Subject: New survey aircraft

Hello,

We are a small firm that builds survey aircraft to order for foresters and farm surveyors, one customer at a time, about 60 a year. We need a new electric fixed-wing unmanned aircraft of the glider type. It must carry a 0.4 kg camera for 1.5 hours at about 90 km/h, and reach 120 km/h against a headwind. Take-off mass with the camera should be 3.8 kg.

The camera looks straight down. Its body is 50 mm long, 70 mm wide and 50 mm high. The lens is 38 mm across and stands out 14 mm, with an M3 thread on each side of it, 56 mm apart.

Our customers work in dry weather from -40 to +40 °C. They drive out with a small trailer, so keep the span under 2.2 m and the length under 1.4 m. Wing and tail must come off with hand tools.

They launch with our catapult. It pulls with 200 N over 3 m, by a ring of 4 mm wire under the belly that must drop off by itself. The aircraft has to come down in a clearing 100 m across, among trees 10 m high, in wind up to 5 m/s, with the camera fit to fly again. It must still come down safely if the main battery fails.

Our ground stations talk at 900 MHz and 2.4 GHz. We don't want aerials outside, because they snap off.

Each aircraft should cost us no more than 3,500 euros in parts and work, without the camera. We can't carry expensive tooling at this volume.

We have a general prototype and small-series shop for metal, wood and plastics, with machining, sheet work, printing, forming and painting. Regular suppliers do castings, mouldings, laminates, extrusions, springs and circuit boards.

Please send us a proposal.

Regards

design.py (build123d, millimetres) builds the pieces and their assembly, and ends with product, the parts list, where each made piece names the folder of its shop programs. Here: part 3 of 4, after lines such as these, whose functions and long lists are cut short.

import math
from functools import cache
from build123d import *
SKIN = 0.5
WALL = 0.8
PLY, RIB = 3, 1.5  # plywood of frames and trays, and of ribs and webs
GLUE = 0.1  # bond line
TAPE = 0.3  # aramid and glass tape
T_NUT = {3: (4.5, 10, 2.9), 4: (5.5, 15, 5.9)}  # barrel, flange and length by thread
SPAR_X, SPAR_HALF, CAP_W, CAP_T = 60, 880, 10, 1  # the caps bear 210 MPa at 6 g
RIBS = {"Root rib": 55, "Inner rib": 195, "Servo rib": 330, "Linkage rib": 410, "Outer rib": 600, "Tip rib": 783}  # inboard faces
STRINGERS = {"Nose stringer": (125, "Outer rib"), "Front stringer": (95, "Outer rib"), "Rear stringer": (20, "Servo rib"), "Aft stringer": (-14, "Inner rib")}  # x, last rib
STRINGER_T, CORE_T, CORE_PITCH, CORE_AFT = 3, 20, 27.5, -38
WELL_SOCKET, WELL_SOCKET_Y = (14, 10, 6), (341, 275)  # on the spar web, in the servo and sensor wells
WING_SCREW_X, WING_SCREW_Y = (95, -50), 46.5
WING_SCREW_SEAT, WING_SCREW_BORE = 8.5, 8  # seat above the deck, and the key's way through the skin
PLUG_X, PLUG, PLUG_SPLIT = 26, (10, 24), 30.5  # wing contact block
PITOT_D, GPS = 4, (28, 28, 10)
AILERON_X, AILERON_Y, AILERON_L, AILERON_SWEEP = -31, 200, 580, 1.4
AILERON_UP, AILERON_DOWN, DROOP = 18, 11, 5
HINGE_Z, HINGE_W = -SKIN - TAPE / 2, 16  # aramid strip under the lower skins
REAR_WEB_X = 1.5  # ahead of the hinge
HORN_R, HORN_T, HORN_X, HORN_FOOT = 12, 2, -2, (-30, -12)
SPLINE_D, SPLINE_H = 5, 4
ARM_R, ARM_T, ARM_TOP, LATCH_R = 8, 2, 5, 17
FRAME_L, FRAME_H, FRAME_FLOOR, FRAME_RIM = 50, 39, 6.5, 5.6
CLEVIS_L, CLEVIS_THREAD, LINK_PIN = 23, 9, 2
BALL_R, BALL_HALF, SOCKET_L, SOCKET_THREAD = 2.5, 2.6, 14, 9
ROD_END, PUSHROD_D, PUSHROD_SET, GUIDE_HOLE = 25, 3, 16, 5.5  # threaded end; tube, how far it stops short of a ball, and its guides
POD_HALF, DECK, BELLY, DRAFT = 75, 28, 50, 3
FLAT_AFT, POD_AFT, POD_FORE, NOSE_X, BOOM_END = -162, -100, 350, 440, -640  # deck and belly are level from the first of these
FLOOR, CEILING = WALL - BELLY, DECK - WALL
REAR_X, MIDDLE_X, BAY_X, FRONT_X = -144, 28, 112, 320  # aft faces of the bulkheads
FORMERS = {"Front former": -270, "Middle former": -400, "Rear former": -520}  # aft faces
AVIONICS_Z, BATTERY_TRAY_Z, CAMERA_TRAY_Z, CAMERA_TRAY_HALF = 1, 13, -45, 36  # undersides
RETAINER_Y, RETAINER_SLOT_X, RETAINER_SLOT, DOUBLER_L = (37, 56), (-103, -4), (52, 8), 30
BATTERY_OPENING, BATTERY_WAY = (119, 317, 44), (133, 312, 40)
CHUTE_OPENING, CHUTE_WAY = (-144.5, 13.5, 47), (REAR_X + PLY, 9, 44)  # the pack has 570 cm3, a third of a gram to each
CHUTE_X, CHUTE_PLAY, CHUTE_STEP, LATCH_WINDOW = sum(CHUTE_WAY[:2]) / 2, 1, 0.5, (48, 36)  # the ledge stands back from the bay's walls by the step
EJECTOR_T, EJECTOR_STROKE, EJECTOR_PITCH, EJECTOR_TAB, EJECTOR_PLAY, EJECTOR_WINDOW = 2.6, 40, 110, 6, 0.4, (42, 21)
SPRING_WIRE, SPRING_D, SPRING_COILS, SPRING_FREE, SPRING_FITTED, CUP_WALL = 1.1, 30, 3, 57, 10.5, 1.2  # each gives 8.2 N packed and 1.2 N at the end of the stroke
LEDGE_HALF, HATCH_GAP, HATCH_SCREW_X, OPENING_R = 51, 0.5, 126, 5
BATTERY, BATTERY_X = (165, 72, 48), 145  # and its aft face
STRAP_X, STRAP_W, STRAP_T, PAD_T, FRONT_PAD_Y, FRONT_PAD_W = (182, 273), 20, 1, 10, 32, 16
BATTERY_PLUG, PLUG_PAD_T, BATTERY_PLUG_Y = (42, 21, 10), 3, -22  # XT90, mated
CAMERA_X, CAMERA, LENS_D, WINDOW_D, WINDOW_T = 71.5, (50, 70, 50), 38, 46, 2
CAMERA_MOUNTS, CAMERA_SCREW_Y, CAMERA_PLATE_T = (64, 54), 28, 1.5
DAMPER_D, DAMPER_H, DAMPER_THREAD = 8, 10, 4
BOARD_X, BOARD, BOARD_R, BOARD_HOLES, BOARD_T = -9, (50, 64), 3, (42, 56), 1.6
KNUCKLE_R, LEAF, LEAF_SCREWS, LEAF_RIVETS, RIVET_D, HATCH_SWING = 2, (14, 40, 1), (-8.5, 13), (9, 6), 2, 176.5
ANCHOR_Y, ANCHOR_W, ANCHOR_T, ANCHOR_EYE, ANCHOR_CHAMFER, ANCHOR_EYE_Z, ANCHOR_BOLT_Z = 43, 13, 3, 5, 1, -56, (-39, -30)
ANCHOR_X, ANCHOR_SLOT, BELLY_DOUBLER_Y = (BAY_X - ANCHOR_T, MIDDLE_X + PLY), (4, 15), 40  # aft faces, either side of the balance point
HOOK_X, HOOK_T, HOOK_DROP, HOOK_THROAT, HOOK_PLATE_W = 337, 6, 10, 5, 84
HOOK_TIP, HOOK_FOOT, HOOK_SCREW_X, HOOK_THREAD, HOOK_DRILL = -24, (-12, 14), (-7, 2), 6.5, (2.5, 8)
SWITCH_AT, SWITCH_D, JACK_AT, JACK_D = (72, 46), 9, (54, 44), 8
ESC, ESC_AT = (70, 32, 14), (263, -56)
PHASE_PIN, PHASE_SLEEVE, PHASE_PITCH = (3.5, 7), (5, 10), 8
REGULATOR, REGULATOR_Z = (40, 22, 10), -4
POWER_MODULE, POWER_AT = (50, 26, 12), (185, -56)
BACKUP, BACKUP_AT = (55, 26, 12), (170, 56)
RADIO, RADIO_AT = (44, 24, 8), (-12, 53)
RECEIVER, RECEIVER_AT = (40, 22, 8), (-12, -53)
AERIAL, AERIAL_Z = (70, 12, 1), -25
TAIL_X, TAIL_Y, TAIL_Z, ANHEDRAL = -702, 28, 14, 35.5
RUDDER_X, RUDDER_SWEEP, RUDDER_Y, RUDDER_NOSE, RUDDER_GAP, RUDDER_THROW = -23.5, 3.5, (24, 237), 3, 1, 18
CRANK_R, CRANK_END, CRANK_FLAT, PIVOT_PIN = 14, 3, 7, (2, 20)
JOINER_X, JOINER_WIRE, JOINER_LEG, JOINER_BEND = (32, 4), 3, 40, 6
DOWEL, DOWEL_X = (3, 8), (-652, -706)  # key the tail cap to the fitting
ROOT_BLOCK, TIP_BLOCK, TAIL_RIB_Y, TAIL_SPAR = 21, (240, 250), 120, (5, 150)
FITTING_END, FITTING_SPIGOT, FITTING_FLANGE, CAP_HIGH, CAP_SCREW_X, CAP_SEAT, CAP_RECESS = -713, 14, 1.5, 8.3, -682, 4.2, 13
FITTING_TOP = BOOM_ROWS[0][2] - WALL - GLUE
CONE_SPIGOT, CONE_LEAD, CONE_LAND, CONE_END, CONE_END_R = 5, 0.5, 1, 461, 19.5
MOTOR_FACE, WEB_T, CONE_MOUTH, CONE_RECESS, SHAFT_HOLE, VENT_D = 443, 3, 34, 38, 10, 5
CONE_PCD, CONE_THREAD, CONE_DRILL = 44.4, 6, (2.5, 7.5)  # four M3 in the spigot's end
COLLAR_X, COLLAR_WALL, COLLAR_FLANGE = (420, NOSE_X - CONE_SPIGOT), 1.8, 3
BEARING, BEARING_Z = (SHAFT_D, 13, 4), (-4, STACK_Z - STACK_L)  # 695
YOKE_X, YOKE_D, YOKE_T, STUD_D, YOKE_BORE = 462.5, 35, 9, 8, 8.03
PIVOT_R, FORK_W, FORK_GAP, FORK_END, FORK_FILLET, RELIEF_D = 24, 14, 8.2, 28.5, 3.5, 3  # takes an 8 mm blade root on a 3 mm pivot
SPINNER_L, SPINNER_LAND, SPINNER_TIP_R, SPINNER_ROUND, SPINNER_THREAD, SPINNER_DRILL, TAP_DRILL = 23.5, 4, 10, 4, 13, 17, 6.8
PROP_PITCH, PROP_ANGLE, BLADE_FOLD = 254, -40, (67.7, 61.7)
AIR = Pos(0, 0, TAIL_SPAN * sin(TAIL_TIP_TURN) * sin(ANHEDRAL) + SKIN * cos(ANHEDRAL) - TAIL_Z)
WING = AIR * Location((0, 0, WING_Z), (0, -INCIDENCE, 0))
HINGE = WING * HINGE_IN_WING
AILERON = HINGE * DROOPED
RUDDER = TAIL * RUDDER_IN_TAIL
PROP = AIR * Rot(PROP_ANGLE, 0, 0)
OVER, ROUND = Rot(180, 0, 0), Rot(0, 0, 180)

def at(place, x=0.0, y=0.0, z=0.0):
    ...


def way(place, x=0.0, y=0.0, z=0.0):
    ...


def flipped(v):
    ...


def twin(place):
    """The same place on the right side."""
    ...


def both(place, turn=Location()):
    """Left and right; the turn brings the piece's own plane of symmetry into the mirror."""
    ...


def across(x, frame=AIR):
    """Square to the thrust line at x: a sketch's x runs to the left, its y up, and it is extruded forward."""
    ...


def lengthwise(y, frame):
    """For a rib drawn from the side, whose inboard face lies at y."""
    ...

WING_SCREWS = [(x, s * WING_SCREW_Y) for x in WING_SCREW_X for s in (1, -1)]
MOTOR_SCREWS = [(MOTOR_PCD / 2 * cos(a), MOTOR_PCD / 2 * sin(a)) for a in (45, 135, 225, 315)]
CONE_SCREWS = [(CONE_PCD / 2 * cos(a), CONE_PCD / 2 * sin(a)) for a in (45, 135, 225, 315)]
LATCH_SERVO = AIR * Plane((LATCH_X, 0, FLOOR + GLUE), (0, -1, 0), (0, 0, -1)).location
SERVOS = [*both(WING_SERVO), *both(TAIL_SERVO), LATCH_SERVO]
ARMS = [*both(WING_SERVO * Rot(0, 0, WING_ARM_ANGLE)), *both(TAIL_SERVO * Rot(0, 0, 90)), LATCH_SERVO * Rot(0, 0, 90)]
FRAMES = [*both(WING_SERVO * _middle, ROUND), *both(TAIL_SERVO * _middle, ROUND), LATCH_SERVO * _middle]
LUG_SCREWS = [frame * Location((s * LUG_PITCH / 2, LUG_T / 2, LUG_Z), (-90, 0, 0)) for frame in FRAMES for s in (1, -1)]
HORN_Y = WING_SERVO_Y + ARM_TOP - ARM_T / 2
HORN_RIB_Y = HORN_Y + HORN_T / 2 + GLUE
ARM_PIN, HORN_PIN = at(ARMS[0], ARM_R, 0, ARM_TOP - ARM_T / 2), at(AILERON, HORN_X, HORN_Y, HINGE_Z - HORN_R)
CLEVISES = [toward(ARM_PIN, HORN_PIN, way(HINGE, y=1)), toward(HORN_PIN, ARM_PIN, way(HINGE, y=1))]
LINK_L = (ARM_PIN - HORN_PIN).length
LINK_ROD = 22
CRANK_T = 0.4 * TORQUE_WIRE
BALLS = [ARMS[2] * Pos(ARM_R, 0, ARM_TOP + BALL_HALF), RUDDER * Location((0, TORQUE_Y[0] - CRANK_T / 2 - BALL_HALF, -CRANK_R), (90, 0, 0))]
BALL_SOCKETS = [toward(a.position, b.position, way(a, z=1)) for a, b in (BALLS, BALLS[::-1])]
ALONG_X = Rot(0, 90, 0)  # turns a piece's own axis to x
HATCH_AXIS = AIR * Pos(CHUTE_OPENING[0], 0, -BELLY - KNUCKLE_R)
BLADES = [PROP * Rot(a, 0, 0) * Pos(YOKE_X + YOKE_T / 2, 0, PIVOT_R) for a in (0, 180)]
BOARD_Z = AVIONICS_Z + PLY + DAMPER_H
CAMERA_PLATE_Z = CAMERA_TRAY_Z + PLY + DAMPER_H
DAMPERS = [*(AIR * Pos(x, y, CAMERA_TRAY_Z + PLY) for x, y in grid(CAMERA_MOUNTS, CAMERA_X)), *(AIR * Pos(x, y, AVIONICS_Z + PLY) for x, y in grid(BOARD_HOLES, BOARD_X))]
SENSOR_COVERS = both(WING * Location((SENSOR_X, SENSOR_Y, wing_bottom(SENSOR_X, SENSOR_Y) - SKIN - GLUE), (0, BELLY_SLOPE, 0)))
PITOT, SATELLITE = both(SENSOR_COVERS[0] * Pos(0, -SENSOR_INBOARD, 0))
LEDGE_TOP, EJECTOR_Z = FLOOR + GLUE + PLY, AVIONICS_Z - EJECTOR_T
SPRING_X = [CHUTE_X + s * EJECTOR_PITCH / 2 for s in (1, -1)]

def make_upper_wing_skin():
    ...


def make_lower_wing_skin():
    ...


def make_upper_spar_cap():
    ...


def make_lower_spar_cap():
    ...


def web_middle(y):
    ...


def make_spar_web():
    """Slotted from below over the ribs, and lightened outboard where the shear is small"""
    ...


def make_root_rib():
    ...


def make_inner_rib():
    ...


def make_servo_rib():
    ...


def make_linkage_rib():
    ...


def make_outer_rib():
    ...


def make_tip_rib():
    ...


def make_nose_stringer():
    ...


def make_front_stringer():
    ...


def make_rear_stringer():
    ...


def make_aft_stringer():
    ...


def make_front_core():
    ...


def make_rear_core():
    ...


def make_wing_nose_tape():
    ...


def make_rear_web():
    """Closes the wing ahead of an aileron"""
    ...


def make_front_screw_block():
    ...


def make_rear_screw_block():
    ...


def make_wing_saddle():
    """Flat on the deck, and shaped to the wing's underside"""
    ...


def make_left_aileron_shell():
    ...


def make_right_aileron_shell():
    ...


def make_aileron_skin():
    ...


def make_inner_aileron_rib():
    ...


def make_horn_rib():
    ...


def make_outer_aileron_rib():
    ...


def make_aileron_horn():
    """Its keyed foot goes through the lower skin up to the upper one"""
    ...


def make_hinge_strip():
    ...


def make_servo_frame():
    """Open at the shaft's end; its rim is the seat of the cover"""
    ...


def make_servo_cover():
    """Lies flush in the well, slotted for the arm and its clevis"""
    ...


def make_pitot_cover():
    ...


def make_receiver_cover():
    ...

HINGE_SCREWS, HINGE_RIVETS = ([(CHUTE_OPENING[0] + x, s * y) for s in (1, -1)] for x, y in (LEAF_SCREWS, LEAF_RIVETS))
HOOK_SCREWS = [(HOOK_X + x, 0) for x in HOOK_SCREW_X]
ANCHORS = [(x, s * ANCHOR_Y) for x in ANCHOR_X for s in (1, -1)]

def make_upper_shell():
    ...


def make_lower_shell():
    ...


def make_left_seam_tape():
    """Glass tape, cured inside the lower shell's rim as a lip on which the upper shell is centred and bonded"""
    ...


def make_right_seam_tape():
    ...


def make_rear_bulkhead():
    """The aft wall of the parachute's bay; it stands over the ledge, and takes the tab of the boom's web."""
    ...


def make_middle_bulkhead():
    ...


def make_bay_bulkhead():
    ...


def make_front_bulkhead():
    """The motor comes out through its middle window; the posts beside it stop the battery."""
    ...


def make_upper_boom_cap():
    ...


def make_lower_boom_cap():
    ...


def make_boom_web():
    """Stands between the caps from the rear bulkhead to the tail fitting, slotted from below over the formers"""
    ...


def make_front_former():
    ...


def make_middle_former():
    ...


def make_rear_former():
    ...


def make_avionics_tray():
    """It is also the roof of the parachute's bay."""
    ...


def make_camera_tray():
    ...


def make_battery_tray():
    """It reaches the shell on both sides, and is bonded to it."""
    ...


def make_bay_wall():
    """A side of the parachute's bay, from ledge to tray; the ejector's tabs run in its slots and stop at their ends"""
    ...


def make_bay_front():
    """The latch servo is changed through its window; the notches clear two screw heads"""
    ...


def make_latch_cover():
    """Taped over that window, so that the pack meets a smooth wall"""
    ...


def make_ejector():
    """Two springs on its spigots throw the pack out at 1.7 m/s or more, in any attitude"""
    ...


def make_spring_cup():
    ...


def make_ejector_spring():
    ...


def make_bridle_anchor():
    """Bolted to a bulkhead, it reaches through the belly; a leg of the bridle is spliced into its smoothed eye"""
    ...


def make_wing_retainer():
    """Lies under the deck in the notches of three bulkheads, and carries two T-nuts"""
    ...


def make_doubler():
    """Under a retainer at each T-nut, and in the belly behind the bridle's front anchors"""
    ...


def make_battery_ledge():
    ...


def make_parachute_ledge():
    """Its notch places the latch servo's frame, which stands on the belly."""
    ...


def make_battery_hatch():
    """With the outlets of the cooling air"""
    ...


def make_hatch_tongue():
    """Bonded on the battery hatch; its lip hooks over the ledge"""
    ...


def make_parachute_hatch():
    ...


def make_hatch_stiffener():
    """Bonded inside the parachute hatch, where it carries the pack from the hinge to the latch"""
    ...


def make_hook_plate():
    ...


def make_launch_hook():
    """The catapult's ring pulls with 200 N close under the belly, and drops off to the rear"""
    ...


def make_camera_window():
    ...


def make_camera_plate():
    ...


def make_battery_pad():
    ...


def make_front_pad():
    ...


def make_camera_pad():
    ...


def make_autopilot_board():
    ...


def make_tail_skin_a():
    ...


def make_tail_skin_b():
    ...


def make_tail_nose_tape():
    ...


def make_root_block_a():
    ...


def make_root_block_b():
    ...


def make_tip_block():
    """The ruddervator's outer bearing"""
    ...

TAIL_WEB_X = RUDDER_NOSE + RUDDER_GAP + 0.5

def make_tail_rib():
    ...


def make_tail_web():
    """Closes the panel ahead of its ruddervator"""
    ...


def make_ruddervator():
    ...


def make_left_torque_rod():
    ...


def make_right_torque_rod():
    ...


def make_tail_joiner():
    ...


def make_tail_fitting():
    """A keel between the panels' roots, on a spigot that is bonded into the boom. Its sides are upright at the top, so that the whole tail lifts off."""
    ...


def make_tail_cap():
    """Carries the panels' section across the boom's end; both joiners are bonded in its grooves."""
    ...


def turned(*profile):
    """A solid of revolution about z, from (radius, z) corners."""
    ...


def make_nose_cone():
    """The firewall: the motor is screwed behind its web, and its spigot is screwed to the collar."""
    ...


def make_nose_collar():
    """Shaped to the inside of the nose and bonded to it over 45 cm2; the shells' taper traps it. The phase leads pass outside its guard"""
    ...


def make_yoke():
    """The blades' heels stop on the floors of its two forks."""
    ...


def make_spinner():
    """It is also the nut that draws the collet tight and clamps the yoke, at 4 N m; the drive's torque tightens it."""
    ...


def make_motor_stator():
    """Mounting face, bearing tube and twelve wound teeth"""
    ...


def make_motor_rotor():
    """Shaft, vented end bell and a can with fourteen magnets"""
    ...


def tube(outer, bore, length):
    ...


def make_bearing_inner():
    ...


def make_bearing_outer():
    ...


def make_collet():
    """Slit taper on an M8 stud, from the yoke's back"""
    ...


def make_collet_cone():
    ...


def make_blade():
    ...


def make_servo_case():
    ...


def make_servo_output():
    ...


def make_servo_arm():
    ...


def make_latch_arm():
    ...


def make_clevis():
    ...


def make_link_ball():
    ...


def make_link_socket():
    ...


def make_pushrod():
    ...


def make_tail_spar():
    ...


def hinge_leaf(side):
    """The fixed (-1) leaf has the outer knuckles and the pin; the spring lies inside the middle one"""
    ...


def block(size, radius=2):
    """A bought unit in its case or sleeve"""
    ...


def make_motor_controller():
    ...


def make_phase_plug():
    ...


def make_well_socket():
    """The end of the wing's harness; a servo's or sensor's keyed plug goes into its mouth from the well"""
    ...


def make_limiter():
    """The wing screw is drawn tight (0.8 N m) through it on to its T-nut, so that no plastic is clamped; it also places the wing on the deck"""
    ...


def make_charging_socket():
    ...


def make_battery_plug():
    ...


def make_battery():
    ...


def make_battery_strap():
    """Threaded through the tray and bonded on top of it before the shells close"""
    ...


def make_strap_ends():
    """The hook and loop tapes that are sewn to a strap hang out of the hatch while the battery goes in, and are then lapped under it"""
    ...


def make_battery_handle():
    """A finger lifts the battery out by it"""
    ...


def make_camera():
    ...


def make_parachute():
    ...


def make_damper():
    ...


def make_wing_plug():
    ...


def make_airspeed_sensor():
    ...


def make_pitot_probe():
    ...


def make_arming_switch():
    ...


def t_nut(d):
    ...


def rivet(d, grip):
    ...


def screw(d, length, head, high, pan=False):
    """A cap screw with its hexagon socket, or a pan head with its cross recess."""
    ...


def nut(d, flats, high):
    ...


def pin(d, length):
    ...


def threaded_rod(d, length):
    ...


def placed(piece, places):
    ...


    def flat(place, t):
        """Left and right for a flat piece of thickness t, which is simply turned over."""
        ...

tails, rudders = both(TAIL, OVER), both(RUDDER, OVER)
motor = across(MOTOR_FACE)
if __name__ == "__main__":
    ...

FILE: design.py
    hub = PROP * Plane.YZ.offset(YOKE_X).location
    belly, ledges = AIR * Pos(0, 0, -BELLY), AIR * Pos(0, 0, FLOOR + GLUE)
    camera = AIR * Pos(CAMERA_X, 0, CAMERA_PLATE_Z)
    battery = AIR * Pos(BATTERY_X + BATTERY[0] / 2, 0, BATTERY_TRAY_Z - BATTERY[2])
    battery_plug = battery * Pos(0, BATTERY_PLUG_Y, -PLUG_PAD_T)
    straps = [across(x) * Pos(0, BATTERY_TRAY_Z - BATTERY[2]) for x in STRAP_X]
    springs = [AIR * Pos(x, 0, AVIONICS_Z) for x in SPRING_X]
    anchor_bolts = [across(x + ANCHOR_T / 2) * Pos(y, z) * (OVER if x == ANCHOR_X[0] else Location()) * Pos(0, 0, ANCHOR_T / 2) for x, y in ANCHORS for z in ANCHOR_BOLT_Z]
    cone_screws = [across(COLLAR_X[1] - COLLAR_FLANGE) * Pos(x, y) * OVER for x, y in CONE_SCREWS]
    wing_screws = [AIR * Pos(x, y, DECK + WING_SCREW_SEAT) for x, y in WING_SCREWS]
    well_sockets = [place for y in WELL_SOCKET_Y for place in both(WING * Pos(SPAR_X - RIB / 2, y, web_middle(y)))]
    washer = tube(7, 3.2, 0.5)
    wing_nuts = [AIR * Pos(x, y, CEILING - GLUE - 2 * PLY) for x, y in WING_SCREWS]
    pan_screw = screw(3, 6, 5.6, 2.4, True)
    tapping_screw = screw(2.2, 6.5, 4.2, 1.8, True)
    clevises = [p for place in CLEVISES for p in both(place)]
    sockets = [p for place in BALL_SOCKETS for p in both(place)]
    balls = [p for place in BALLS for p in both(place)]

    def under_tray(place, size):
        return AIR * Pos(*place, BATTERY_TRAY_Z - size[2])

    def stringers(name):
        return flat(across(STRINGERS[name][0] - STRINGER_T / 2, WING), STRINGER_T)

    def cores(*rows):
        return [lengthwise(k * CORE_PITCH + CORE_T / 2 - RIB, WING) for k in rows]

    phase_plugs = [under_tray(ESC_AT, ESC) * Pos(ESC[0] / 2, k * PHASE_PITCH, ESC[2] / 2) * ALONG_X for k in (1, 0, -1)]

    assembly = Compound(children=[
        AIR * make_lower_shell(),  # Lower shell-1
        AIR * make_upper_shell(),  # Upper shell-1
        AIR * make_left_seam_tape(),  # Left seam tape-1
        AIR * make_right_seam_tape(),  # Right seam tape-1
        across(REAR_X) * make_rear_bulkhead(),  # Rear bulkhead-1
        across(MIDDLE_X) * make_middle_bulkhead(),  # Middle bulkhead-1
        across(BAY_X) * make_bay_bulkhead(),  # Bay bulkhead-1
        across(FRONT_X) * make_front_bulkhead(),  # Front bulkhead-1
        across(FORMERS["Front former"]) * make_front_former(),  # Front former-1
        across(FORMERS["Middle former"]) * make_middle_former(),  # Middle former-1
        across(FORMERS["Rear former"]) * make_rear_former(),  # Rear former-1
        lengthwise(-RIB / 2, AIR) * make_boom_web(),  # Boom web-1
        AIR * make_upper_boom_cap(),  # Upper boom cap-1
        AIR * make_lower_boom_cap(),  # Lower boom cap-1
        AIR * Pos(0, 0, AVIONICS_Z) * make_avionics_tray(),  # Avionics tray-1
        AIR * Pos(0, 0, CAMERA_TRAY_Z) * make_camera_tray(),  # Camera tray-1
        AIR * Pos(0, 0, BATTERY_TRAY_Z) * make_battery_tray(),  # Battery tray-1
        *placed(make_wing_retainer(), both(AIR * Pos(0, WING_SCREW_Y, CEILING - GLUE - PLY))),  # Wing retainer
        *placed(make_doubler(), [*wing_nuts, *both(ledges * Pos(ANCHOR_X[0] - DOUBLER_L / 2, BELLY_DOUBLER_Y))]),  # Doubler
        *placed(t_nut(4), wing_nuts),  # Wing T-nut
        ledges * make_battery_ledge(),  # Battery ledge-1
        *placed(t_nut(3), [ledges * Pos(x, y, PLY) * OVER for x, y in [(HATCH_SCREW_X, 0), *HINGE_SCREWS]]),  # Hatch T-nut
        ledges * make_parachute_ledge(),  # Parachute ledge-1
        ledges * Pos(HOOK_X, 0, 0) * make_hook_plate(),  # Hook plate-1
        belly * Location((HOOK_X, HOOK_T / 2, 0), (90, 0, 0)) * make_launch_hook(),  # Launch hook-1
        *placed(washer, [ledges * Pos(x, y, PLY) for x, y in HOOK_SCREWS]),  # Hook washer

        *placed(screw(3, 10, 5.5, 3), [ledges * Pos(x, y, PLY + 0.5) for x, y in HOOK_SCREWS]),  # Hook screw
        ledges * Pos(CAMERA_X, 0, 0) * make_camera_window(),  # Camera window-1
        belly * make_battery_hatch(),  # Battery hatch-1
        belly * Pos(BATTERY_WAY[1], 0, WALL) * make_hatch_tongue(),  # Hatch tongue-1
        belly * Pos(sum(BATTERY_WAY[:2]) / 2, 0, -TAPE) * block((160, 30, TAPE)),  # Belly strip-1
        belly * Pos(HATCH_SCREW_X, 0, 0) * OVER * pan_screw,  # Hatch screw-1
        belly * make_parachute_hatch(),  # Parachute hatch-1
        belly * Pos(0, 0, WALL) * make_hatch_stiffener(),  # Hatch stiffener-1
        HATCH_AXIS * hinge_leaf(-1),  # Fixed hinge leaf-1
        HATCH_AXIS * hinge_leaf(1),  # Hatch hinge leaf-1
        *placed(pan_screw, [belly * Pos(x, y, -LEAF[2]) * OVER for x, y in HINGE_SCREWS]),  # Hinge screw
        *placed(rivet(RIVET_D, LEAF[2] + WALL + PLY), [belly * Pos(x, y, WALL + PLY) for x, y in HINGE_RIVETS]),  # Hinge rivet
        belly * Pos(CHUTE_X, 0, WALL + PLY) * make_parachute(),  # Parachute-1
        *placed(make_bay_wall(), flat(lengthwise(CHUTE_WAY[2], AIR), RIB)),  # Bay wall
        across(CHUTE_WAY[1]) * make_bay_front(),  # Bay front-1
        across(CHUTE_WAY[1] - SKIN) * make_latch_cover(),  # Latch cover-1
        AIR * Pos(CHUTE_X, 0, EJECTOR_Z) * make_ejector(),  # Ejector-1
        *placed(make_spring_cup(), springs),  # Spring cup
        *placed(make_ejector_spring(), springs),  # Ejector spring
        *placed(make_bridle_anchor(), [across(x) * Pos(y, 0) for x, y in ANCHORS]),  # Bridle anchor
        *placed(screw(3, 12, 5.5, 3), anchor_bolts),  # Anchor screw
        *placed(washer, [place * Pos(0, 0, -ANCHOR_T - PLY) * OVER for place in anchor_bolts]),  # Anchor washer
        *placed(nut(3, 5.5, 4), [place * Pos(0, 0, -ANCHOR_T - PLY - 0.5) * OVER for place in anchor_bolts]),  # Anchor nut
        belly * Pos(*SWITCH_AT) * make_arming_switch(),  # Arming switch-1
        belly * Pos(*JACK_AT) * OVER * make_charging_socket(),  # Charging socket-1
        belly * Pos(*JACK_AT, WALL) * nut(JACK_D, 10, 2),  # Socket nut-1

        battery * make_battery(),  # Battery-1
        battery * make_battery_handle(),  # Battery handle-1
        *placed(make_battery_strap(), straps),  # Battery strap
        *placed(make_strap_ends(), straps),  # Strap ends
        *placed(make_battery_pad(), [across(BATTERY_X - k * PAD_T) * Pos(0, BATTERY_TRAY_Z - BATTERY[2] / 2) for k in (3, 2, 1)]),  # Battery pad
        *placed(make_front_pad(), [across(FRONT_X - PAD_T) * Pos(s * FRONT_PAD_Y, BATTERY_TRAY_Z - BATTERY[2] / 2) for s in (1, -1)]),  # Front pad
        battery_plug * block((BATTERY_PLUG[0] + 8, BATTERY_PLUG[1] + 4, PLUG_PAD_T)),  # Plug pad-1
        battery_plug * make_battery_plug(),  # Battery plug-1
        under_tray(ESC_AT, ESC) * make_motor_controller(),  # Motor controller-1
        *placed(make_phase_plug(), phase_plugs),  # Phase plug
        under_tray(POWER_AT, POWER_MODULE) * block(POWER_MODULE),  # Power module-1
        across(MIDDLE_X + PLY) * Pos(0, REGULATOR_Z) * block(REGULATOR),  # Servo regulator-1
        under_tray(BACKUP_AT, BACKUP) * block(BACKUP),  # Backup battery-1
        *placed(make_damper(), DAMPERS),  # Damper
        *placed(pan_screw, [place * Pos(0, 0, -PLY) * OVER for place in DAMPERS]),  # Damper screw
        *placed(screw(3, 5, 5.6, 2.4, True), [place * Pos(0, 0, DAMPER_H + (CAMERA_PLATE_T if k < 4 else BOARD_T)) for k, place in enumerate(DAMPERS)]),  # Mount screw
        camera * make_camera_plate(),  # Camera plate-1
        camera * Pos(0, 0, CAMERA_PLATE_T) * make_camera(),  # Camera-1
        camera * Pos(0, 0, CAMERA_PLATE_T + CAMERA[2]) * make_camera_pad(),  # Camera pad-1
        *placed(pan_screw, both(camera * Pos(0, CAMERA_SCREW_Y, 0) * OVER)),  # Camera screw
        AIR * Pos(BOARD_X, 0, BOARD_Z) * make_autopilot_board(),  # Autopilot board-1
        AIR * Pos(*RADIO_AT, AVIONICS_Z + PLY) * block(RADIO),  # Telemetry radio-1
        AIR * Pos(*RECEIVER_AT, AVIONICS_Z + PLY) * block(RECEIVER),  # Control receiver-1
        AIR * Location((CHUTE_X, CHUTE_WAY[2] + RIB, AERIAL_Z), (-90, 0, 0)) * block(AERIAL),  # Aerial-1
        AIR * Pos(PLUG_X, 0, PLUG_SPLIT - PLUG[0]) * block((*PLUG, PLUG[0]), 1),  # Wing socket-1

        *placed(make_servo_frame(), FRAMES),  # Servo frame
        *placed(make_servo_case(), SERVOS),  # Servo
        *placed(make_servo_output(), ARMS),  # Servo output
        *placed(tapping_screw, LUG_SCREWS),  # Servo screw
        *placed(make_servo_arm(), ARMS[:4]),  # Servo arm
        ARMS[4] * make_latch_arm(),  # Latch arm-1
        *placed(screw(2, 5, 4, 1.6, True), [arm * Pos(0, 0, ARM_TOP) for arm in ARMS]),  # Arm screw

        WING * make_upper_wing_skin(),  # Upper wing skin-1
        WING * make_lower_wing_skin(),  # Lower wing skin-1
        WING * make_wing_nose_tape(),  # Wing nose tape-1
        WING * make_upper_spar_cap(),  # Upper spar cap-1
        WING * make_lower_spar_cap(),  # Lower spar cap-1
        across(SPAR_X - RIB / 2, WING) * make_spar_web(),  # Spar web-1
        *placed(make_root_rib(), flat(lengthwise(RIBS["Root rib"], WING), RIB)),  # Root rib
        *placed(make_inner_rib(), flat(lengthwise(RIBS["Inner rib"], WING), RIB)),  # Inner rib
        *placed(make_servo_rib(), flat(lengthwise(RIBS["Servo rib"], WING), RIB)),  # Servo rib
        *placed(make_linkage_rib(), flat(lengthwise(RIBS["Linkage rib"], WING), RIB)),  # Linkage rib
        *placed(make_outer_rib(), flat(lengthwise(RIBS["Outer rib"], WING), RIB)),  # Outer rib
        *placed(make_tip_rib(), flat(lengthwise(RIBS["Tip rib"], WING), RIB)),  # Tip rib
        *placed(make_nose_stringer(), stringers("Nose stringer")),  # Nose stringer
        *placed(make_front_stringer(), stringers("Front stringer")),  # Front stringer
        *placed(make_rear_stringer(), stringers("Rear stringer")),  # Rear stringer
        *placed(make_aft_stringer(), stringers("Aft stringer")),  # Aft stringer
        *placed(make_front_core(), cores(1, 0, -1)),  # Front core
        *placed(make_rear_core(), cores(1, -1)),  # Rear core
        *placed(make_rear_web(), flat(across(REAR_WEB_X, HINGE), RIB)),  # Rear web
        *placed(make_front_screw_block(), both(AIR * Pos(0, WING_SCREW_Y, DECK))),  # Front screw block
        *placed(make_rear_screw_block(), both(AIR * Pos(0, WING_SCREW_Y, DECK))),  # Rear screw block
        AIR * Pos(0, 0, DECK) * make_wing_saddle(),  # Wing saddle-1
        *placed(make_limiter(), wing_screws),  # Screw sleeve
        *placed(screw(4, 16, 7, 4), wing_screws),  # Wing screw
        AIR * Pos(PLUG_X, 0, PLUG_SPLIT) * make_wing_plug(),  # Wing plug-1
        *placed(make_well_socket(), well_sockets),  # Well socket
        SENSOR_COVERS[1] * Pos(0, 0, -WALL) * make_receiver_cover(),  # Receiver cover-1
        SATELLITE * block(GPS, 4),  # Satellite receiver-1
        SENSOR_COVERS[0] * Pos(0, 0, -WALL) * make_pitot_cover(),  # Pitot cover-1
        PITOT * make_airspeed_sensor(),  # Airspeed sensor-1
        PITOT * make_pitot_probe(),  # Pitot probe-1
        *placed(make_servo_cover(), flat(FRAMES[0] * Location((0, FRAME_RIM + GLUE + SKIN, 0), (90, 0, 0)), SKIN)),  # Servo cover
        AILERON * make_left_aileron_shell(),  # Left aileron shell-1
        twin(AILERON) * make_right_aileron_shell(),  # Right aileron shell-1
        *placed(make_aileron_skin(), flat(AILERON * Pos(0, 0, -SKIN), SKIN)),  # Aileron skin
        *placed(make_inner_aileron_rib(), flat(lengthwise(0, AILERON), RIB)),  # Inner aileron rib
        *placed(make_horn_rib(), flat(lengthwise(HORN_RIB_Y, AILERON), RIB)),  # Horn rib
        *placed(make_outer_aileron_rib(), flat(lengthwise(AILERON_L - RIB, AILERON), RIB)),  # Outer aileron rib
        *placed(make_aileron_horn(), flat(lengthwise(HORN_Y + HORN_T / 2 - RIB, AILERON), HORN_T)),  # Aileron horn
        *placed(make_hinge_strip(), both(HINGE * Pos(0, AILERON_L / 2, 0))),  # Hinge strip
        *placed(make_clevis(), clevises),  # Clevis
        *placed(pin(LINK_PIN, 4), [place * Pos(0, 0, -2) for place in clevises]),  # Clevis pin
        *placed(threaded_rod(2.5, LINK_ROD), both(CLEVISES[0] * Pos((LINK_L + LINK_ROD) / 2, 0, 0) * ALONG_X)),  # Aileron rod

        AIR * make_tail_fitting(),  # Tail fitting-1
        AIR * make_tail_cap(),  # Tail cap-1
        AIR * Pos(CAP_SCREW_X, 0, FITTING_TOP) * turned((2, -6), (2.5, -6), (2.5, 0), (2, 0)),  # Tail insert-1
        *placed(pin(*DOWEL), [AIR * Pos(x, 0, FITTING_TOP - DOWEL[1] / 2) for x in DOWEL_X]),  # Tail dowel
        AIR * Pos(CAP_SCREW_X, 0, FITTING_TOP + CAP_SEAT) * tube(9, 4.3, 0.8),  # Tail washer-1
        AIR * Pos(CAP_SCREW_X, 0, FITTING_TOP + CAP_SEAT + 0.8) * screw(4, 10, 8, 3.1, True),  # Tail screw-1
        *placed(make_tail_joiner(), [AIR * Pos(TAIL_X + x, 0, 0) for x in JOINER_X]),  # Tail joiner
        *placed(make_tail_skin_a(), tails),  # Tail skin A
        *placed(make_tail_skin_b(), tails),  # Tail skin B
        *placed(make_tail_nose_tape(), tails),  # Tail nose tape
        *placed(make_root_block_a(), tails),  # Root block A
        *placed(make_root_block_b(), tails),  # Root block B
        *placed(make_tip_block(), tails),  # Tip block
        *placed(make_tail_rib(), [lengthwise(TAIL_RIB_Y, place) for place in tails]),  # Tail rib
        *placed(make_tail_web(), [across(TAIL_WEB_X, place) for place in rudders]),  # Tail web
        *placed(make_tail_spar(), [place * Location((JOINER_X[0], 0, 0), (-90, 0, 0)) for place in tails]),  # Tail spar
        *placed(make_ruddervator(), rudders),  # Ruddervator
        rudders[0] * make_left_torque_rod(),  # Left torque rod-1
        rudders[1] * make_right_torque_rod(),  # Right torque rod-1
        *placed(pin(*PIVOT_PIN), [place * Location((0, RUDDER_Y[1] - PIVOT_PIN[1] / 2, 0), (-90, 0, 0)) for place in rudders]),  # Pivot pin
        *placed(make_link_ball(), balls),  # Link ball
        *placed(make_link_socket(), sockets),  # Link socket
        *placed(screw(2, 6, 3.8, 2), [place * Pos(0, 0, -BALL_HALF - (ARM_T if k < 2 else CRANK_T)) * OVER for k, place in enumerate(balls)]),  # Ball screw
        *placed(threaded_rod(2, ROD_END), [place * Pos(SOCKET_L - SOCKET_THREAD + 1 + ROD_END, 0, 0) * ALONG_X for place in sockets]),  # Rod end
        *placed(nut(2, 4, 1.6), [place * Pos(SOCKET_L, 0, 0) * ALONG_X for place in sockets]),  # Rod nut
        *placed(make_pushrod(), [place * Pos(PUSHROD_SET, 0, 0) * ALONG_X for place in sockets[:2]]),  # Pushrod

        across(NOSE_X) * make_nose_cone(),  # Nose cone-1
        AIR * make_nose_collar(),  # Nose collar-1
        *placed(washer, cone_screws),  # Cone washer
        *placed(screw(3, 8, 5.6, 2.4, True), [place * Pos(0, 0, 0.5) for place in cone_screws]),  # Cone screw
        motor * make_motor_stator(),  # Motor stator-1
        motor * make_motor_rotor(),  # Motor rotor-1
        *placed(make_bearing_outer(), [motor * Pos(0, 0, z) for z in BEARING_Z]),  # Motor bearing outer ring
        *placed(make_bearing_inner(), [motor * Pos(0, 0, z) for z in BEARING_Z]),  # Motor bearing inner ring
        *placed(screw(3, 8, 5.5, 3), [motor * Pos(x, y, WEB_T) for x, y in MOTOR_SCREWS]),  # Motor screw, thread lock
        hub * make_collet(),  # Collet-1
        hub * make_collet_cone(),  # Collet cone-1
        hub * make_yoke(),  # Yoke-1
        hub * Pos(0, 0, YOKE_T) * make_spinner(),  # Spinner-1
        *placed(make_blade(), BLADES),  # Propeller blade
        *placed(screw(3, 20, 5.5, 3), [place * Location((0, -FORK_W / 2, 0), (90, 0, 0)) for place in BLADES]),  # Blade screw
        *placed(nut(3, 5.5, 4), [place * Location((0, FORK_W / 2, 0), (-90, 0, 0)) for place in BLADES]),  # Blade nut
    ])


    # ============================================================ product
    def made(name, material, finish):
        return {"folder": name.lower().replace(" ", "_"), "material": material, "finish": finish}

    def bought(what, finish=None, grams=None, **more):
        return {"bought": what, **({"finish": finish} if finish else {}), **({"grams": grams} if grams else {}), **more}

    def thread(d, a, b, male=False):
        return {"male": male, "d": d, "pitch": {2: 0.4, 2.5: 0.45, 3: 0.5, 4: 0.7, 8: 1.25}[d], "from": list(a), "to": list(b)}

    def copies(name, *numbers):
        return [f"{name}-{n}" for n in numbers]

    def put(names, direction=None, travel=0, **more):
        step = {"put": [names] if isinstance(names, str) else list(names), **more}
        return {**step, "from": list(direction), "travel": travel} if direction is not None else step

    def steer(names, *moves):
        return put(names, path=[list(way(AIR, *move)) for move in moves])

    def group(name, *parts):
        return {"group": name, "steps": list(parts)}

    UP, DOWN, FORE, AFT, LEFT, RIGHT = way(AIR, z=1), way(AIR, z=-1), way(AIR, x=1), way(AIR, x=-1), way(AIR, y=1), way(AIR, y=-1)
    SIDES = ((1, "left"), (2, "right"))
    AILERON_RIBS = ("Inner aileron rib", "Horn rib", "Outer aileron rib")
    CARBON, GLOSS, OLIVE, DARK_OLIVE, ARAMID = "#4a4b48 paint", "#6f747a paint", "#7d8670 paint", "#444b40 paint", "#b8a040 fabric"
    MOTOR = "brushless outrunner motor 4255, 350 rpm/V, 1100 W, 22.2 V, sensorless"
    SERVO = "digital wing servo 30 x 10 x 35, 5 V, 0.5 N m, metal gears, ball bearings, potentiometer"
    SPRING_HINGE = "stainless spring hinge 40 mm, opening, 0.05 N m"
    BALL_LINK = "ball link M2, 5 mm ball"
    ADAPTER = "collet propeller adapter, 5 mm shaft, M8"

    CAP_STRIP, GLASS_TAPE = "pultruded carbon strip 10 x 1", "glass tape 16 mm, laid in epoxy"

    plywood = ["Rear bulkhead", "Middle bulkhead", "Bay bulkhead", "Front bulkhead", *FORMERS, "Boom web", "Avionics tray", "Camera tray", "Battery tray", "Bay wall", "Bay front",
               "Wing retainer", "Battery ledge", "Parachute ledge", "Hook plate", "Spar web", *RIBS, "Rear web", *AILERON_RIBS, "Tail rib", "Tail web", "Hatch stiffener", "Doubler"]
    printed = ["Front screw block", "Rear screw block", "Wing saddle", "Servo frame", "Hatch tongue", "Root block A", "Root block B", "Tip block", "Nose collar", "Ejector", "Spring cup"]
    pieces = {
        **{n: made(n, "PC", CARBON) for n in ("Upper shell", "Lower shell", "Battery hatch", "Parachute hatch")},
        **{n: made(n, "PC", GLOSS) for n in ("Upper wing skin", "Lower wing skin", "Left aileron shell", "Right aileron shell", "Aileron skin", "Servo cover", "Pitot cover", "Receiver cover")},
        **{n: made(n, "PC", OLIVE) for n in ("Tail skin A", "Tail skin B")},
        "Latch cover": made("Latch cover", "PC", "clear"),
        **{n: made(n, "plywood", "plywood") for n in plywood},
        **{n: made(n, "ASA", "black plastic") for n in printed},
        "Ruddervator": made("Ruddervator", "ASA", OLIVE),
        **{n: made(n, "ASA", DARK_OLIVE) for n in ("Tail fitting", "Tail cap")},
        "Tail joiner": made("Tail joiner", "spring steel", "zinc steel"),
        **{n: made(n, "stainless steel 420", "stainless steel") for n in ("Left torque rod", "Right torque rod")},
        "Launch hook": {**made("Launch hook", "aluminium 6061-T6", "aluminium"), "threads": [thread(3, (x, 0, HOOK_T / 2), (x, -HOOK_THREAD, HOOK_T / 2)) for x in HOOK_SCREW_X]},
        "Nose cone": {**made("Nose cone", "aluminium 6061-T6", "aluminium"), "threads": [thread(3, (x, y, -CONE_SPIGOT), (x, y, CONE_THREAD - CONE_SPIGOT)) for x, y in CONE_SCREWS]},
        **{n: made(n, "aluminium 6061-T6", "aluminium") for n in ("Aileron horn", "Camera plate", "Bridle anchor")},
        "Ejector spring": made("Ejector spring", "stainless steel 304", "stainless steel"),
        "Yoke": made("Yoke", "aluminium 7075-T6", "aluminium"),
        "Spinner": {**made("Spinner", "aluminium 6061-T6", "aluminium"), "threads": [thread(8, (0, 0, 0), (0, 0, SPINNER_THREAD))]},
        "Camera window": made("Camera window", "acrylic", "clear"),
        **{n: made(n, "foam", "dark grey foam") for n in ("Battery pad", "Front pad", "Camera pad")},
        **{n: made(n, "foam", "white foam") for n in (*STRINGERS, "Front core", "Rear core")},
        "Autopilot board": made("Autopilot board", "FR4", "green"),

        "Motor stator": bought(MOTOR, "copper", 127, threads=[thread(3, (x, y, 0), (x, y, -6)) for x, y in MOTOR_SCREWS]),
        "Motor rotor": bought(MOTOR, "blackened steel", 109),
        "Motor bearing outer ring": bought(MOTOR, "steel", 1.6),
        "Motor bearing inner ring": bought(MOTOR, "steel", 0.8),
        "Collet": bought(ADAPTER, "aluminium", 5, material="aluminium 7075-T6", threads=[thread(8, (0, 0, YOKE_T + 11), (0, 0, YOKE_T - 2), True)]),
        "Collet cone": bought(ADAPTER, "aluminium", 3, material="aluminium 7075-T6"),
        "Propeller blade": bought("folding propeller blade 16 x 10, carbon-filled, 8 mm root", "black plastic", 13, material="PA6-GF30"),
        "Motor controller": bought("brushless motor controller 60 A, 25 V, with brake and a current limit set to 49 A", "#1f3f8f plastic", 62),
        "Power module": bought("power module 25 V 60 A: fuse, current and voltage sensor, 5.3 V 5 A regulator", "black plastic", 24),
        "Servo regulator": bought("servo regulator 25 V to 5 V, 10 A, with a rail of shrouded servo sockets, the right tail's 3-pin EH in and 5-pin PH out", "black plastic", 14),
        "Phase plug": bought("bullet plug 3.5 mm, 60 A, in its sleeve", "brass", 1.2, material="brass C360"),
        "Plug pad": bought("adhesive hook-and-loop pad 50 x 25", "black fabric", 1, material="fabric"),
        "Battery plug": bought("XT90 plug and socket, anti-spark, 90 A", "yellow plastic", 15),
        "Battery": bought("lithium-ion battery of flat cells 22.2 V 11.4 Ah, 253 Wh, 49 A peak, with protection board and thermistor", "#2a5fb0 plastic", 1150),
        "Backup battery": bought("backup battery NiMH 4.8 V 0.3 Ah, with resettable fuse", "#2f8f4f plastic", 30),
        "Battery strap": bought("webbing 20 mm", "black fabric", 2.5, material="fabric"),
        "Strap ends": bought("hook-and-loop tape 20 mm", "black fabric", 1.5, material="fabric"),
        "Battery handle": bought("webbing 15 mm", "red fabric", 1, material="fabric"),
        "Camera": bought("survey camera, visible and near infrared, 5 V 4 W", "black plastic", 400, threads=[thread(3, (0, s * CAMERA_SCREW_Y, 0), (0, s * CAMERA_SCREW_Y, 6)) for s in (1, -1)]),
        "Damper": bought("silicone bobbin mount 8 x 10, M3 female both ends", "grey rubber", 1, material="silicone",
                         threads=[thread(3, (0, 0, 0), (0, 0, DAMPER_THREAD)), thread(3, (0, 0, DAMPER_H), (0, 0, DAMPER_H - DAMPER_THREAD))]),
        "Telemetry radio": bought("telemetry radio 900 MHz, 5 V 2 W", "aluminium", 14),
        "Control receiver": bought("manual-control receiver 2.4 GHz, 5 V 0.3 W", "black plastic", 8),
        "Satellite receiver": bought("satellite receiver with compass, 5 V 0.3 W", "black plastic", 18),
        "Aerial": bought("printed dipole aerial 900 MHz", "black plastic", 2),
        "Airspeed sensor": bought("differential pressure sensor, I2C, 5 V", "black plastic", 3),
        "Pitot probe": bought("pitot-static probe 4 mm", "aluminium", 3, material="aluminium 6061-T6"),
        "Arming switch": bought("latching push switch, two poles, 5 V 3 A", "red plastic", 3),
        "Socket nut": bought("panel nut M8 x 1", "zinc steel", 0.6, material="steel DC01", threads=[{**thread(JACK_D, (0, 0, 0), (0, 0, 2)), "pitch": 1}]),
        "Wing plug": bought("wing connector plug, 12 spring contacts 3 A", "black plastic", 3),
        "Wing socket": bought("wing connector socket, 12 contacts 3 A", "black plastic", 3),
        "Well socket": bought("keyed wire-to-wire socket, 6 contacts 3 A", "white plastic", 0.7),
        "Parachute": bought("parachute 1.8 m, ripstop nylon, packed, with lines and pilot chute", "orange fabric", 190, material="fabric"),
        "Fixed hinge leaf": bought(SPRING_HINGE, "stainless steel", 6, material="stainless steel 304"),
        "Hatch hinge leaf": bought(SPRING_HINGE, "stainless steel", 5, material="stainless steel 304"),
        "Servo": bought(SERVO, "black plastic", 22),
        "Servo output": bought(SERVO, "steel", 2, threads=[thread(2, (0, 0, SPLINE_H), (0, 0, SPLINE_H - 5))]),
        "Servo arm": bought("aluminium servo arm 8 mm, 5 mm spline", "aluminium", 0.6, material="aluminium 7075-T6"),
        "Latch arm": bought("aluminium servo arm 17 mm, 5 mm spline", "aluminium", 0.9, material="aluminium 7075-T6"),
        "Clevis": bought("steel clevis M2.5", "zinc steel", 1.4, material="steel C45", threads=[thread(2.5, (CLEVIS_L, 0, 0), (CLEVIS_L - CLEVIS_THREAD, 0, 0))]),
        "Link ball": bought(BALL_LINK, "brass", 0.4, threads=[thread(2, (0, 0, -BALL_HALF), (0, 0, BALL_HALF))]),
        "Link socket": bought(BALL_LINK, "black plastic", 0.3, threads=[thread(2, (SOCKET_L, 0, 0), (SOCKET_L - SOCKET_THREAD, 0, 0))]),
        "Pushrod": bought("aluminium tube 3 x 0.5", "aluminium", 6.6, material="aluminium 6061-T6"),
        "Tail spar": bought("pultruded carbon tube 5 x 3", "black plastic", 3, material="carbon fibre"),
        **{n: bought(CAP_STRIP, "black plastic", grams, material="carbon fibre") for n, grams in (("Upper spar cap", 27), ("Lower spar cap", 27), ("Upper boom cap", 8.4), ("Lower boom cap", 7.4))},
        **{n: bought(GLASS_TAPE, "#d8dcc8 fabric", grams, material="fabric") for n, grams in (("Left seam tape", 8), ("Right seam tape", 8), ("Wing nose tape", 12), ("Tail nose tape", 1))},
        "Screw sleeve": bought("headed compression limiter M4, 7 x 9.5", "aluminium", 0.7, material="aluminium 6061-T6"),
        "Hinge strip": bought("aramid hinge tape 16 mm", ARAMID, 2, material="fabric", flexible=True),
        "Belly strip": bought("aramid skid tape 30 mm", ARAMID, 2, material="fabric"),
        "Wing T-nut": bought("T-nut M4 x 6", "zinc steel", 1.8, material="steel DC01", threads=[thread(4, (0, 0, T_NUT[4][2]), (0, 0, -1))]),
        "Hatch T-nut": bought("T-nut M3 x 3", "zinc steel", 0.8, material="steel DC01", threads=[thread(3, (0, 0, T_NUT[3][2]), (0, 0, -1))]),
        "Hinge rivet": bought(f"RIVET {RIVET_D}x{LEAF[2] + WALL + PLY:g}"),
        # Machine screws that touch plastic have a nylon locking patch; the others take thread lock or a locknut
        "Wing screw": bought("ISO4762 M4x16", "blackened steel"),
        "Tail screw": bought("ISO7045 M4x10", "blackened steel"),
        **{n: bought(size) for size, names in {
            "ISO7045 M3x6": ("Damper screw", "Camera screw", "Hatch screw", "Hinge screw"), "TAPPING 2.2x6.5": ("Servo screw",), "ISO7045 M2x5": ("Arm screw",),
            "ISO4762 M2x6": ("Ball screw",), "ISO4762 M3x8": ("Motor screw, thread lock",), "ISO4762 M3x20": ("Blade screw",), "ISO10511 M3": ("Blade nut", "Anchor nut"),
            "ISO7045 M3x5": ("Mount screw",), "ISO4762 M3x10": ("Hook screw",), "ISO7089 M3": ("Hook washer", "Anchor washer", "Cone washer"), "ISO4032 M2": ("Rod nut",),
            "ISO4762 M3x12": ("Anchor screw",), "ISO7045 M3x8": ("Cone screw",), "ISO7089 M4": ("Tail washer",), "JACK 5.5x2.1": ("Charging socket",),
            "INSERT M4x6": ("Tail insert",), "ISO2338 2x4": ("Clevis pin",), "ISO2338 2x20": ("Pivot pin",), "ISO2338 3x8": ("Tail dowel",),
            f"ROD M2.5x{LINK_ROD}": ("Aileron rod",), f"ROD M2x{ROD_END}": ("Rod end",)}.items() for n in names},
    }

    def servo_body(n):
        return [f"Servo output-{n}", f"Arm screw-{n}", f"Servo arm-{n}" if n < 5 else "Latch arm-1"]

    bodies = {"frame": ["Lower shell-1"],
              "propeller": ["Motor rotor-1", *copies("Motor bearing inner ring", 1, 2), "Collet-1", "Collet cone-1", "Yoke-1", "Spinner-1", *copies("Blade screw", 1, 2), *copies("Blade nut", 1, 2)],
              "latch": servo_body(5), "hatch": ["Parachute hatch-1", "Hatch stiffener-1", "Hatch hinge leaf-1", *copies("Hinge rivet", 1, 2)], "parachute": ["Parachute-1"],
              "ejector": ["Ejector-1"]}
    joints = [{"name": "propeller", "type": "hinge", "on": "frame", "moves": "propeller", "at": motor.position, "axis": FORE},
              {"name": "latch", "type": "hinge", "on": "frame", "moves": "latch", "at": LATCH_SERVO.position, "axis": UP, "range": [0, 90]},
              {"name": "hatch", "type": "hinge", "on": "frame", "moves": "hatch", "at": HATCH_AXIS.position, "axis": way(AIR, y=1), "range": [0, HATCH_SWING],
               "after": {"latch": 90}, "holds_by": ["Latch arm-1", "Parachute hatch-1"]},
              {"name": "parachute", "type": "slide", "on": "frame", "moves": "parachute", "at": at(belly, CHUTE_X), "axis": DOWN, "range": [0, 65],
               "after": {"latch": 90, "hatch": 150}, "comes_out": True, "holds_by": ["Hatch stiffener-1", "Parachute-1"]},
              {"name": "ejector", "type": "slide", "on": "frame", "moves": "ejector", "at": at(AIR, CHUTE_X, 0, EJECTOR_Z), "axis": DOWN, "range": [0, EJECTOR_STROKE]}]
    stops = [{"joint": "hatch", "at": 0, "between": ["Parachute hatch-1", "Parachute ledge-1"]}, {"joint": "hatch", "at": HATCH_SWING, "between": ["Hatch hinge leaf-1", "Hinge screw-1"]},
             {"joint": "ejector", "at": 0, "between": ["Ejector-1", "Avionics tray-1"]}, {"joint": "ejector", "at": EJECTOR_STROKE, "between": ["Ejector-1", "Bay wall-1"]}]
    followers = [{"joint": "ejector", "between": ["Ejector-1", "Parachute-1"], "toward": 1}]

    coils = [{"copy": f"Ejector spring-{n}", "from": ["frame", at(place, z=SPRING_FITTED)], "to": ["ejector", place.position]} for n, place in enumerate(springs, 1)]
    loops = []

    # The servos give 0.25 N m for good, 0.5 at stall and 500 degrees a second; a linkage's ratio changes between least and most over its travel
    def servo_drive(joint, n, least=1, most=1):
        return {"joint": joint, "by": [f"Servo-{n}", f"Servo output-{n}"], "rated": round(0.25 * least, 2), "peak": round(0.5 * least, 2), "speed": round(500 / most)}

    drives = [{"joint": "propeller", "by": ["Motor stator-1", "Motor rotor-1"], "rated": 0.9, "peak": 1.3, "speed": 45000}, servo_drive("latch", 5)]
    joins = [["Collet-1", "Motor rotor-1", "clamp"]]

    def bond(host, *others):
        joins.extend([host, other, "glue"] for other in others)

    for n, side in SIDES:
        here = (lambda v: v) if n == 1 else flipped
        aileron, rudder, blade = f"{side} aileron", f"{side} ruddervator", f"blade {n}"
        shell_name, torque_name = f"{side.title()} aileron shell-1", f"{side.title()} torque rod-1"
        span, rudder_span = (here(way(place, y=1)) * (1 if n == 1 else -1) for place in (HINGE, RUDDER))  # a positive turn lifts the trailing edge
        aileron_ribs = [f"{name}-{n}" for name in AILERON_RIBS]
        bodies.update({
            blade: [f"Propeller blade-{n}"],
            aileron: [shell_name, f"Aileron skin-{n}", *aileron_ribs, f"Aileron horn-{n}"],
            f"{aileron} servo": servo_body(n),
            f"{aileron} rod": [*copies("Clevis", n, n + 2), *copies("Clevis pin", n, n + 2), f"Aileron rod-{n}"],
            rudder: [f"Ruddervator-{n}", torque_name, f"Pivot pin-{n}", f"Link ball-{n + 2}", f"Ball screw-{n + 2}"],
            f"{rudder} servo": [*servo_body(n + 2), f"Link ball-{n}", f"Ball screw-{n}"],
            f"{rudder} pushrod": [f"Pushrod-{n}", *(copy for name in ("Link socket", "Rod end", "Rod nut") for copy in copies(name, n, n + 2))]})
        joints += [
            {"name": blade, "type": "hinge", "on": "propeller", "moves": blade, "at": BLADES[n - 1].position, "axis": way(BLADES[n - 1], y=-1), "range": [0, BLADE_FOLD[n - 1]], "holds_by": "load"},
            {"name": aileron, "type": "hinge", "on": "frame", "moves": aileron, "at": here(at(HINGE, 0, AILERON_L / 2, HINGE_Z)), "axis": span,
             "range": [DROOP - AILERON_DOWN, DROOP + AILERON_UP], "flexes": f"Hinge strip-{n}"},
            {"name": f"{aileron} servo", "type": "hinge", "on": "frame", "moves": f"{aileron} servo", "at": SERVOS[n - 1].position, "axis": span},
            {"name": f"{aileron} rod", "type": "hinge", "on": f"{aileron} servo", "moves": f"{aileron} rod", "at": here(ARM_PIN), "axis": span},
            {"name": rudder, "type": "hinge", "on": "frame", "moves": rudder, "at": here(at(RUDDER, 0, RUDDER_Y[0])), "axis": rudder_span, "range": [-RUDDER_THROW, RUDDER_THROW]},
            {"name": f"{rudder} servo", "type": "hinge", "on": "frame", "moves": f"{rudder} servo", "at": SERVOS[n + 1].position, "axis": way(AIR, y=1)},
            {"name": f"{rudder} pushrod", "type": "ball", "on": f"{rudder} servo", "moves": f"{rudder} pushrod", "at": balls[n - 1].position, "axis": way(AIR, y=1)}]
        loops += [{"between": [f"{aileron} rod", aileron], "at": here(HORN_PIN), "axis": span},
                  {"between": [f"{rudder} pushrod", rudder], "type": "ball", "at": balls[n + 1].position, "axis": rudder_span}]
        stops += [{"joint": blade, "at": 0, "between": [f"Propeller blade-{n}", "Yoke-1"]},
                  {"joint": blade, "at": BLADE_FOLD[n - 1], "between": [f"Propeller blade-{n}", ("Upper shell-1", "Lower shell-1")[n - 1]]}]
        drives += [servo_drive(aileron, n, 1.33, 1.55), servo_drive(rudder, n + 2, 1.74, 2)]

        wing_parts = [f"{name}-{n}" for name in (*RIBS, *STRINGERS, "Rear web", "Rear core", "Front screw block", "Rear screw block")]
        bond("Lower wing skin-1", *wing_parts, f"Servo frame-{n}", f"Hinge strip-{n}")
        bond("Upper wing skin-1", *wing_parts)
        bond("Spar web-1", *(f"{name}-{n}" for name in RIBS), *copies("Well socket", n, n + 2))
        bond(f"Front screw block-{n}", f"Screw sleeve-{n}")
        bond(f"Rear screw block-{n}", f"Screw sleeve-{n + 2}")
        bond(f"Root rib-{n}", f"Front screw block-{n}", f"Rear screw block-{n}")
        bond(f"Servo frame-{n}", f"Servo cover-{n}")  # on double-sided tape, and comes off again
        bond(shell_name, f"Aileron skin-{n}", *aileron_ribs, f"Aileron horn-{n}")
        bond(f"Aileron skin-{n}", *aileron_ribs, f"Aileron horn-{n}", f"Hinge strip-{n}")
        bond(f"Horn rib-{n}", f"Aileron horn-{n}")
        for half in "AB":
            bond(f"Tail skin {half}-{n}", f"Root block {half}-{n}", f"Tip block-{n}", f"Tail rib-{n}", f"Tail web-{n}", f"Tail nose tape-{n}")
            bond(f"Root block {half}-{n}", f"Tail spar-{n}", "Tail joiner-2")
        bond(f"Tail skin A-{n}", f"Tail skin B-{n}")
        bond(f"Root block A-{n}", f"Root block B-{n}")
        bond(f"Tail spar-{n}", f"Tail rib-{n}", "Tail joiner-1")
        bond(f"Ruddervator-{n}", torque_name, f"Pivot pin-{n}")
        bond(f"Pushrod-{n}", *copies("Rod end", n, n + 2))
        bond(f"Aileron rod-{n}", *copies("Clevis", n, n + 2))  # thread lock, once its length is set
        bond(f"Wing retainer-{n}", "Upper shell-1", "Rear bulkhead-1", "Middle bulkhead-1", "Bay bulkhead-1", *copies("Doubler", n, n + 2))
        bond(f"Doubler-{n + 4}", "Lower shell-1")
        bond(f"Front pad-{n}", "Front bulkhead-1")
        bond(f"{side.title()} seam tape-1", "Lower shell-1", "Upper shell-1")
        bond(f"Bay wall-{n}", "Avionics tray-1", "Rear bulkhead-1", "Parachute ledge-1", "Bay front-1")
        bond(f"Spring cup-{n}", "Avionics tray-1")
        bond(f"Battery strap-{n}", "Battery tray-1")
        bond("Tail fitting-1", f"Tail dowel-{n}")
        bond("Avionics tray-1", f"Servo frame-{n + 2}")
        bond("Tail cap-1", f"Tail joiner-{n}")
        # A clevis comes with its pin riveted in one leaf, and a T-nut holds by its prongs
        joins += [*([f"Clevis pin-{k}", f"Clevis-{k}", "press"] for k in (n, n + 2)), *([f"Wing T-nut-{k}", f"Doubler-{k}", "press"] for k in (n, n + 2)),
                  [f"Strap ends-{n}", f"Battery strap-{n}", "sew"]]

    bulkheads = ["Rear bulkhead-1", "Middle bulkhead-1", "Bay bulkhead-1", "Front bulkhead-1"]
    formers = [f"{name}-1" for name in FORMERS]
    bond("Lower shell-1", "Upper shell-1", *bulkheads[1:], *formers, "Lower boom cap-1", "Battery ledge-1", "Parachute ledge-1", "Hook plate-1", "Camera window-1", "Servo frame-5",
         "Nose collar-1", "Tail fitting-1")
    bond("Lower shell-1", "Arming switch-1")  # its own nut holds it
    bond("Upper shell-1", *bulkheads, *formers, "Upper boom cap-1", "Battery tray-1", "Nose collar-1", "Tail fitting-1")
    for name, ends in (("Avionics tray-1", bulkheads[:2]), ("Camera tray-1", bulkheads[1:3]), ("Battery tray-1", bulkheads[2:])):
        bond(name, *ends)
    bond("Rear bulkhead-1", "Lower shell-1", "Parachute ledge-1")
    bond("Boom web-1", "Rear bulkhead-1", *formers, "Upper boom cap-1", "Lower boom cap-1")
    bond("Tail fitting-1", "Upper boom cap-1", "Lower boom cap-1")
    bond("Bay front-1", "Avionics tray-1", "Parachute ledge-1")
    bond("Bay front-1", "Latch cover-1")  # on double-sided tape, and comes off again
    bond("Middle bulkhead-1", "Servo frame-5", "Wing socket-1")
    bond("Hook plate-1", "Front bulkhead-1")
    bond("Battery pad-1", "Bay bulkhead-1", "Battery pad-2")
    bond("Battery pad-2", "Battery pad-3")
    bond("Battery-1", "Battery handle-1")
    bond("Camera-1", "Camera pad-1")
    for host, *units in (("Battery tray-1", "Motor controller-1", "Power module-1", "Backup battery-1"), ("Avionics tray-1", "Telemetry radio-1", "Control receiver-1"),
                         ("Middle bulkhead-1", "Servo regulator-1"), ("Bay wall-1", "Aerial-1"), ("Receiver cover-1", "Satellite receiver-1"), ("Plug pad-1", "Battery-1", "Battery plug-1")):
        bond(host, *units)  # on adhesive pads, and they come off again
    bond("Parachute hatch-1", "Hatch stiffener-1", "Hatch hinge leaf-1")
    bond("Battery hatch-1", "Hatch tongue-1", "Belly strip-1")
    bond("Lower wing skin-1", "Upper wing skin-1", "Lower spar cap-1", "Wing saddle-1", "Wing plug-1")
    for skin_name in ("Lower wing skin-1", "Upper wing skin-1"):
        bond(skin_name, "Wing nose tape-1", *copies("Front core", 1, 2, 3))
    bond("Lower wing skin-1", "Pitot cover-1", "Receiver cover-1")  # on double-sided tape, and they come off again
    bond("Upper spar cap-1", "Upper wing skin-1", "Spar web-1")
    bond("Lower spar cap-1", "Spar web-1")
    bond("Airspeed sensor-1", "Pitot cover-1", "Pitot probe-1")
    joins += [["Hatch T-nut-1", "Battery ledge-1", "press"], *([nut_name, "Parachute ledge-1", "press"] for nut_name in copies("Hatch T-nut", 2, 3))]
    joins += [["Tail insert-1", "Tail fitting-1", "press"]]  # its knurl is melted in
    joins += [[plug, "Motor controller-1", "press"] for plug in copies("Phase plug", 1, 2, 3)]  # their slit pins spring in the sockets

    # ------------------------------------------------------------ order of assembly
    def servo_in_frame(n):
        out = way(FRAMES[n - 1], y=1)
        return [put([f"Servo-{n}", f"Servo output-{n}"], out, 30), put(copies("Servo screw", 2 * n - 1, 2 * n), out, 25)]

    def tail_servo(n):
        shaft, link = way(SERVOS[n - 1], z=1), n - 2
        return [group(f"tail arm {link}", put(f"Servo arm-{n}"), put([f"Link ball-{link}", f"Link socket-{link}"], shaft, 15), put(f"Ball screw-{link}", -shaft, 15)),
                group(f"tail servo {link}", put(f"Servo frame-{n}"), *servo_in_frame(n), put(f"@tail arm {link}", shaft, 15), put(f"Arm screw-{n}", shaft, 15))]

    def wing_servo(n):
        shaft, rod = way(SERVOS[n - 1], z=1), way(clevises[n - 1], x=1)
        return group(f"wing servo {n}", put([f"Servo-{n}", f"Servo output-{n}"]), put(f"Servo arm-{n}", shaft, 15), put(f"Arm screw-{n}", shaft, 15), put(f"Clevis-{n}", rod, 15),
                     put(f"Clevis pin-{n}", shaft, 12), put(f"Aileron rod-{n}", rod, 20), put(f"Clevis-{n + 2}", rod, 20))

    def aileron_steps(n, side):
        up = way(both(AILERON)[n - 1], z=1)
        return group(f"aileron {n}", put(f"Aileron skin-{n}"), put([f"{name}-{n}" for name in AILERON_RIBS], up, 20), put(f"{side.title()} aileron shell-1", up, 30),
                     put(f"Aileron horn-{n}", -up, 25))

    def panel_steps(n, side):
        normal, hinge = way(tails[n - 1], z=1), rudders[n - 1]
        return [group(f"ruddervator {n}", put(f"Ruddervator-{n}"), put(f"{side.title()} torque rod-1", way(hinge, x=1), 35), put(f"Pivot pin-{n}", way(hinge, y=1), 20),
                      put(f"Tip block-{n}", way(hinge, y=1), 20)),
                group(f"tail spar {n}", put(f"Tail spar-{n}"), put(f"Tail rib-{n}", way(tails[n - 1], y=1), 40)),
                group(f"tail panel {n}", put(f"Tail skin B-{n}"), put(f"Tail nose tape-{n}", normal, 15), put([f"Root block B-{n}", f"Tail web-{n}"], normal, 15), put(f"@tail spar {n}", normal, 15),
                      put(f"@ruddervator {n}", normal, 30), put(f"Root block A-{n}", normal, 15), put(f"Tail skin A-{n}", normal, 30))]

    def pushrod_steps(n):
        aft = way(sockets[n - 1], x=1)
        return [group(f"pushrod {n}", put(f"Pushrod-{n}"), put(f"Rod end-{n}", -aft, 25), put(f"Rod end-{n + 2}", aft, 25),
                      put(f"Rod nut-{n}", -aft, 15), put(f"Rod nut-{n + 2}", aft, 15)),
                put(f"@pushrod {n}", aft, 680), put([f"Link socket-{n + 2}", f"Link ball-{n + 2}"], aft, 30)]

    def hang_aileron(n):
        hinge, well = both(HINGE)[n - 1], way(FRAMES[n - 1], y=1)
        return [put(f"@aileron {n}", way(hinge, x=-1), 80), put(f"Hinge strip-{n}", path=[list(way(hinge, 3, 0, -0.5)), list(way(hinge, 20, 0, -20))]),
                put(f"@wing servo {n}", well, 40), put(copies("Servo screw", 2 * n - 1, 2 * n), well, 25), put(f"Clevis pin-{n + 2}", way(SERVOS[n - 1], z=1), 10),
                put(f"Servo cover-{n}", well, 30)]

    def anchored(bulkhead_name, side, *numbers):
        bolts = [k for n in numbers for k in (2 * n - 1, 2 * n)]
        return group(f"{bulkhead_name.lower()} with anchors", put(f"{bulkhead_name}-1"), put(copies("Bridle anchor", *numbers), side, 10), put(copies("Anchor screw", *bolts), side, 20),
                     put(copies("Anchor washer", *bolts), -side, 10), put(copies("Anchor nut", *bolts), -side, 10))

    wing_up = way(WING, z=1)
    order = [
        *tail_servo(3), *tail_servo(4),
        group("latch servo", put("Servo frame-5"), *servo_in_frame(5)), anchored("Middle bulkhead", FORE, 3, 4), anchored("Bay bulkhead", AFT, 1, 2),
        group("boom frame", put("Boom web-1"), put(formers, DOWN, 45)),
        group("camera tray", put("Camera tray-1"), put(copies("Damper", 1, 2, 3, 4), UP, 15), put(copies("Damper screw", 1, 2, 3, 4), DOWN, 15)),
        *(group(f"retainer {n}", put(f"Wing retainer-{n}"), put(copies("Doubler", n, n + 2), DOWN, 10), put(copies("Wing T-nut", n, n + 2), DOWN, 10)) for n in (1, 2)),
        group("battery stop", put("Front bulkhead-1"), put(copies("Front pad", 1, 2), AFT, 15)),
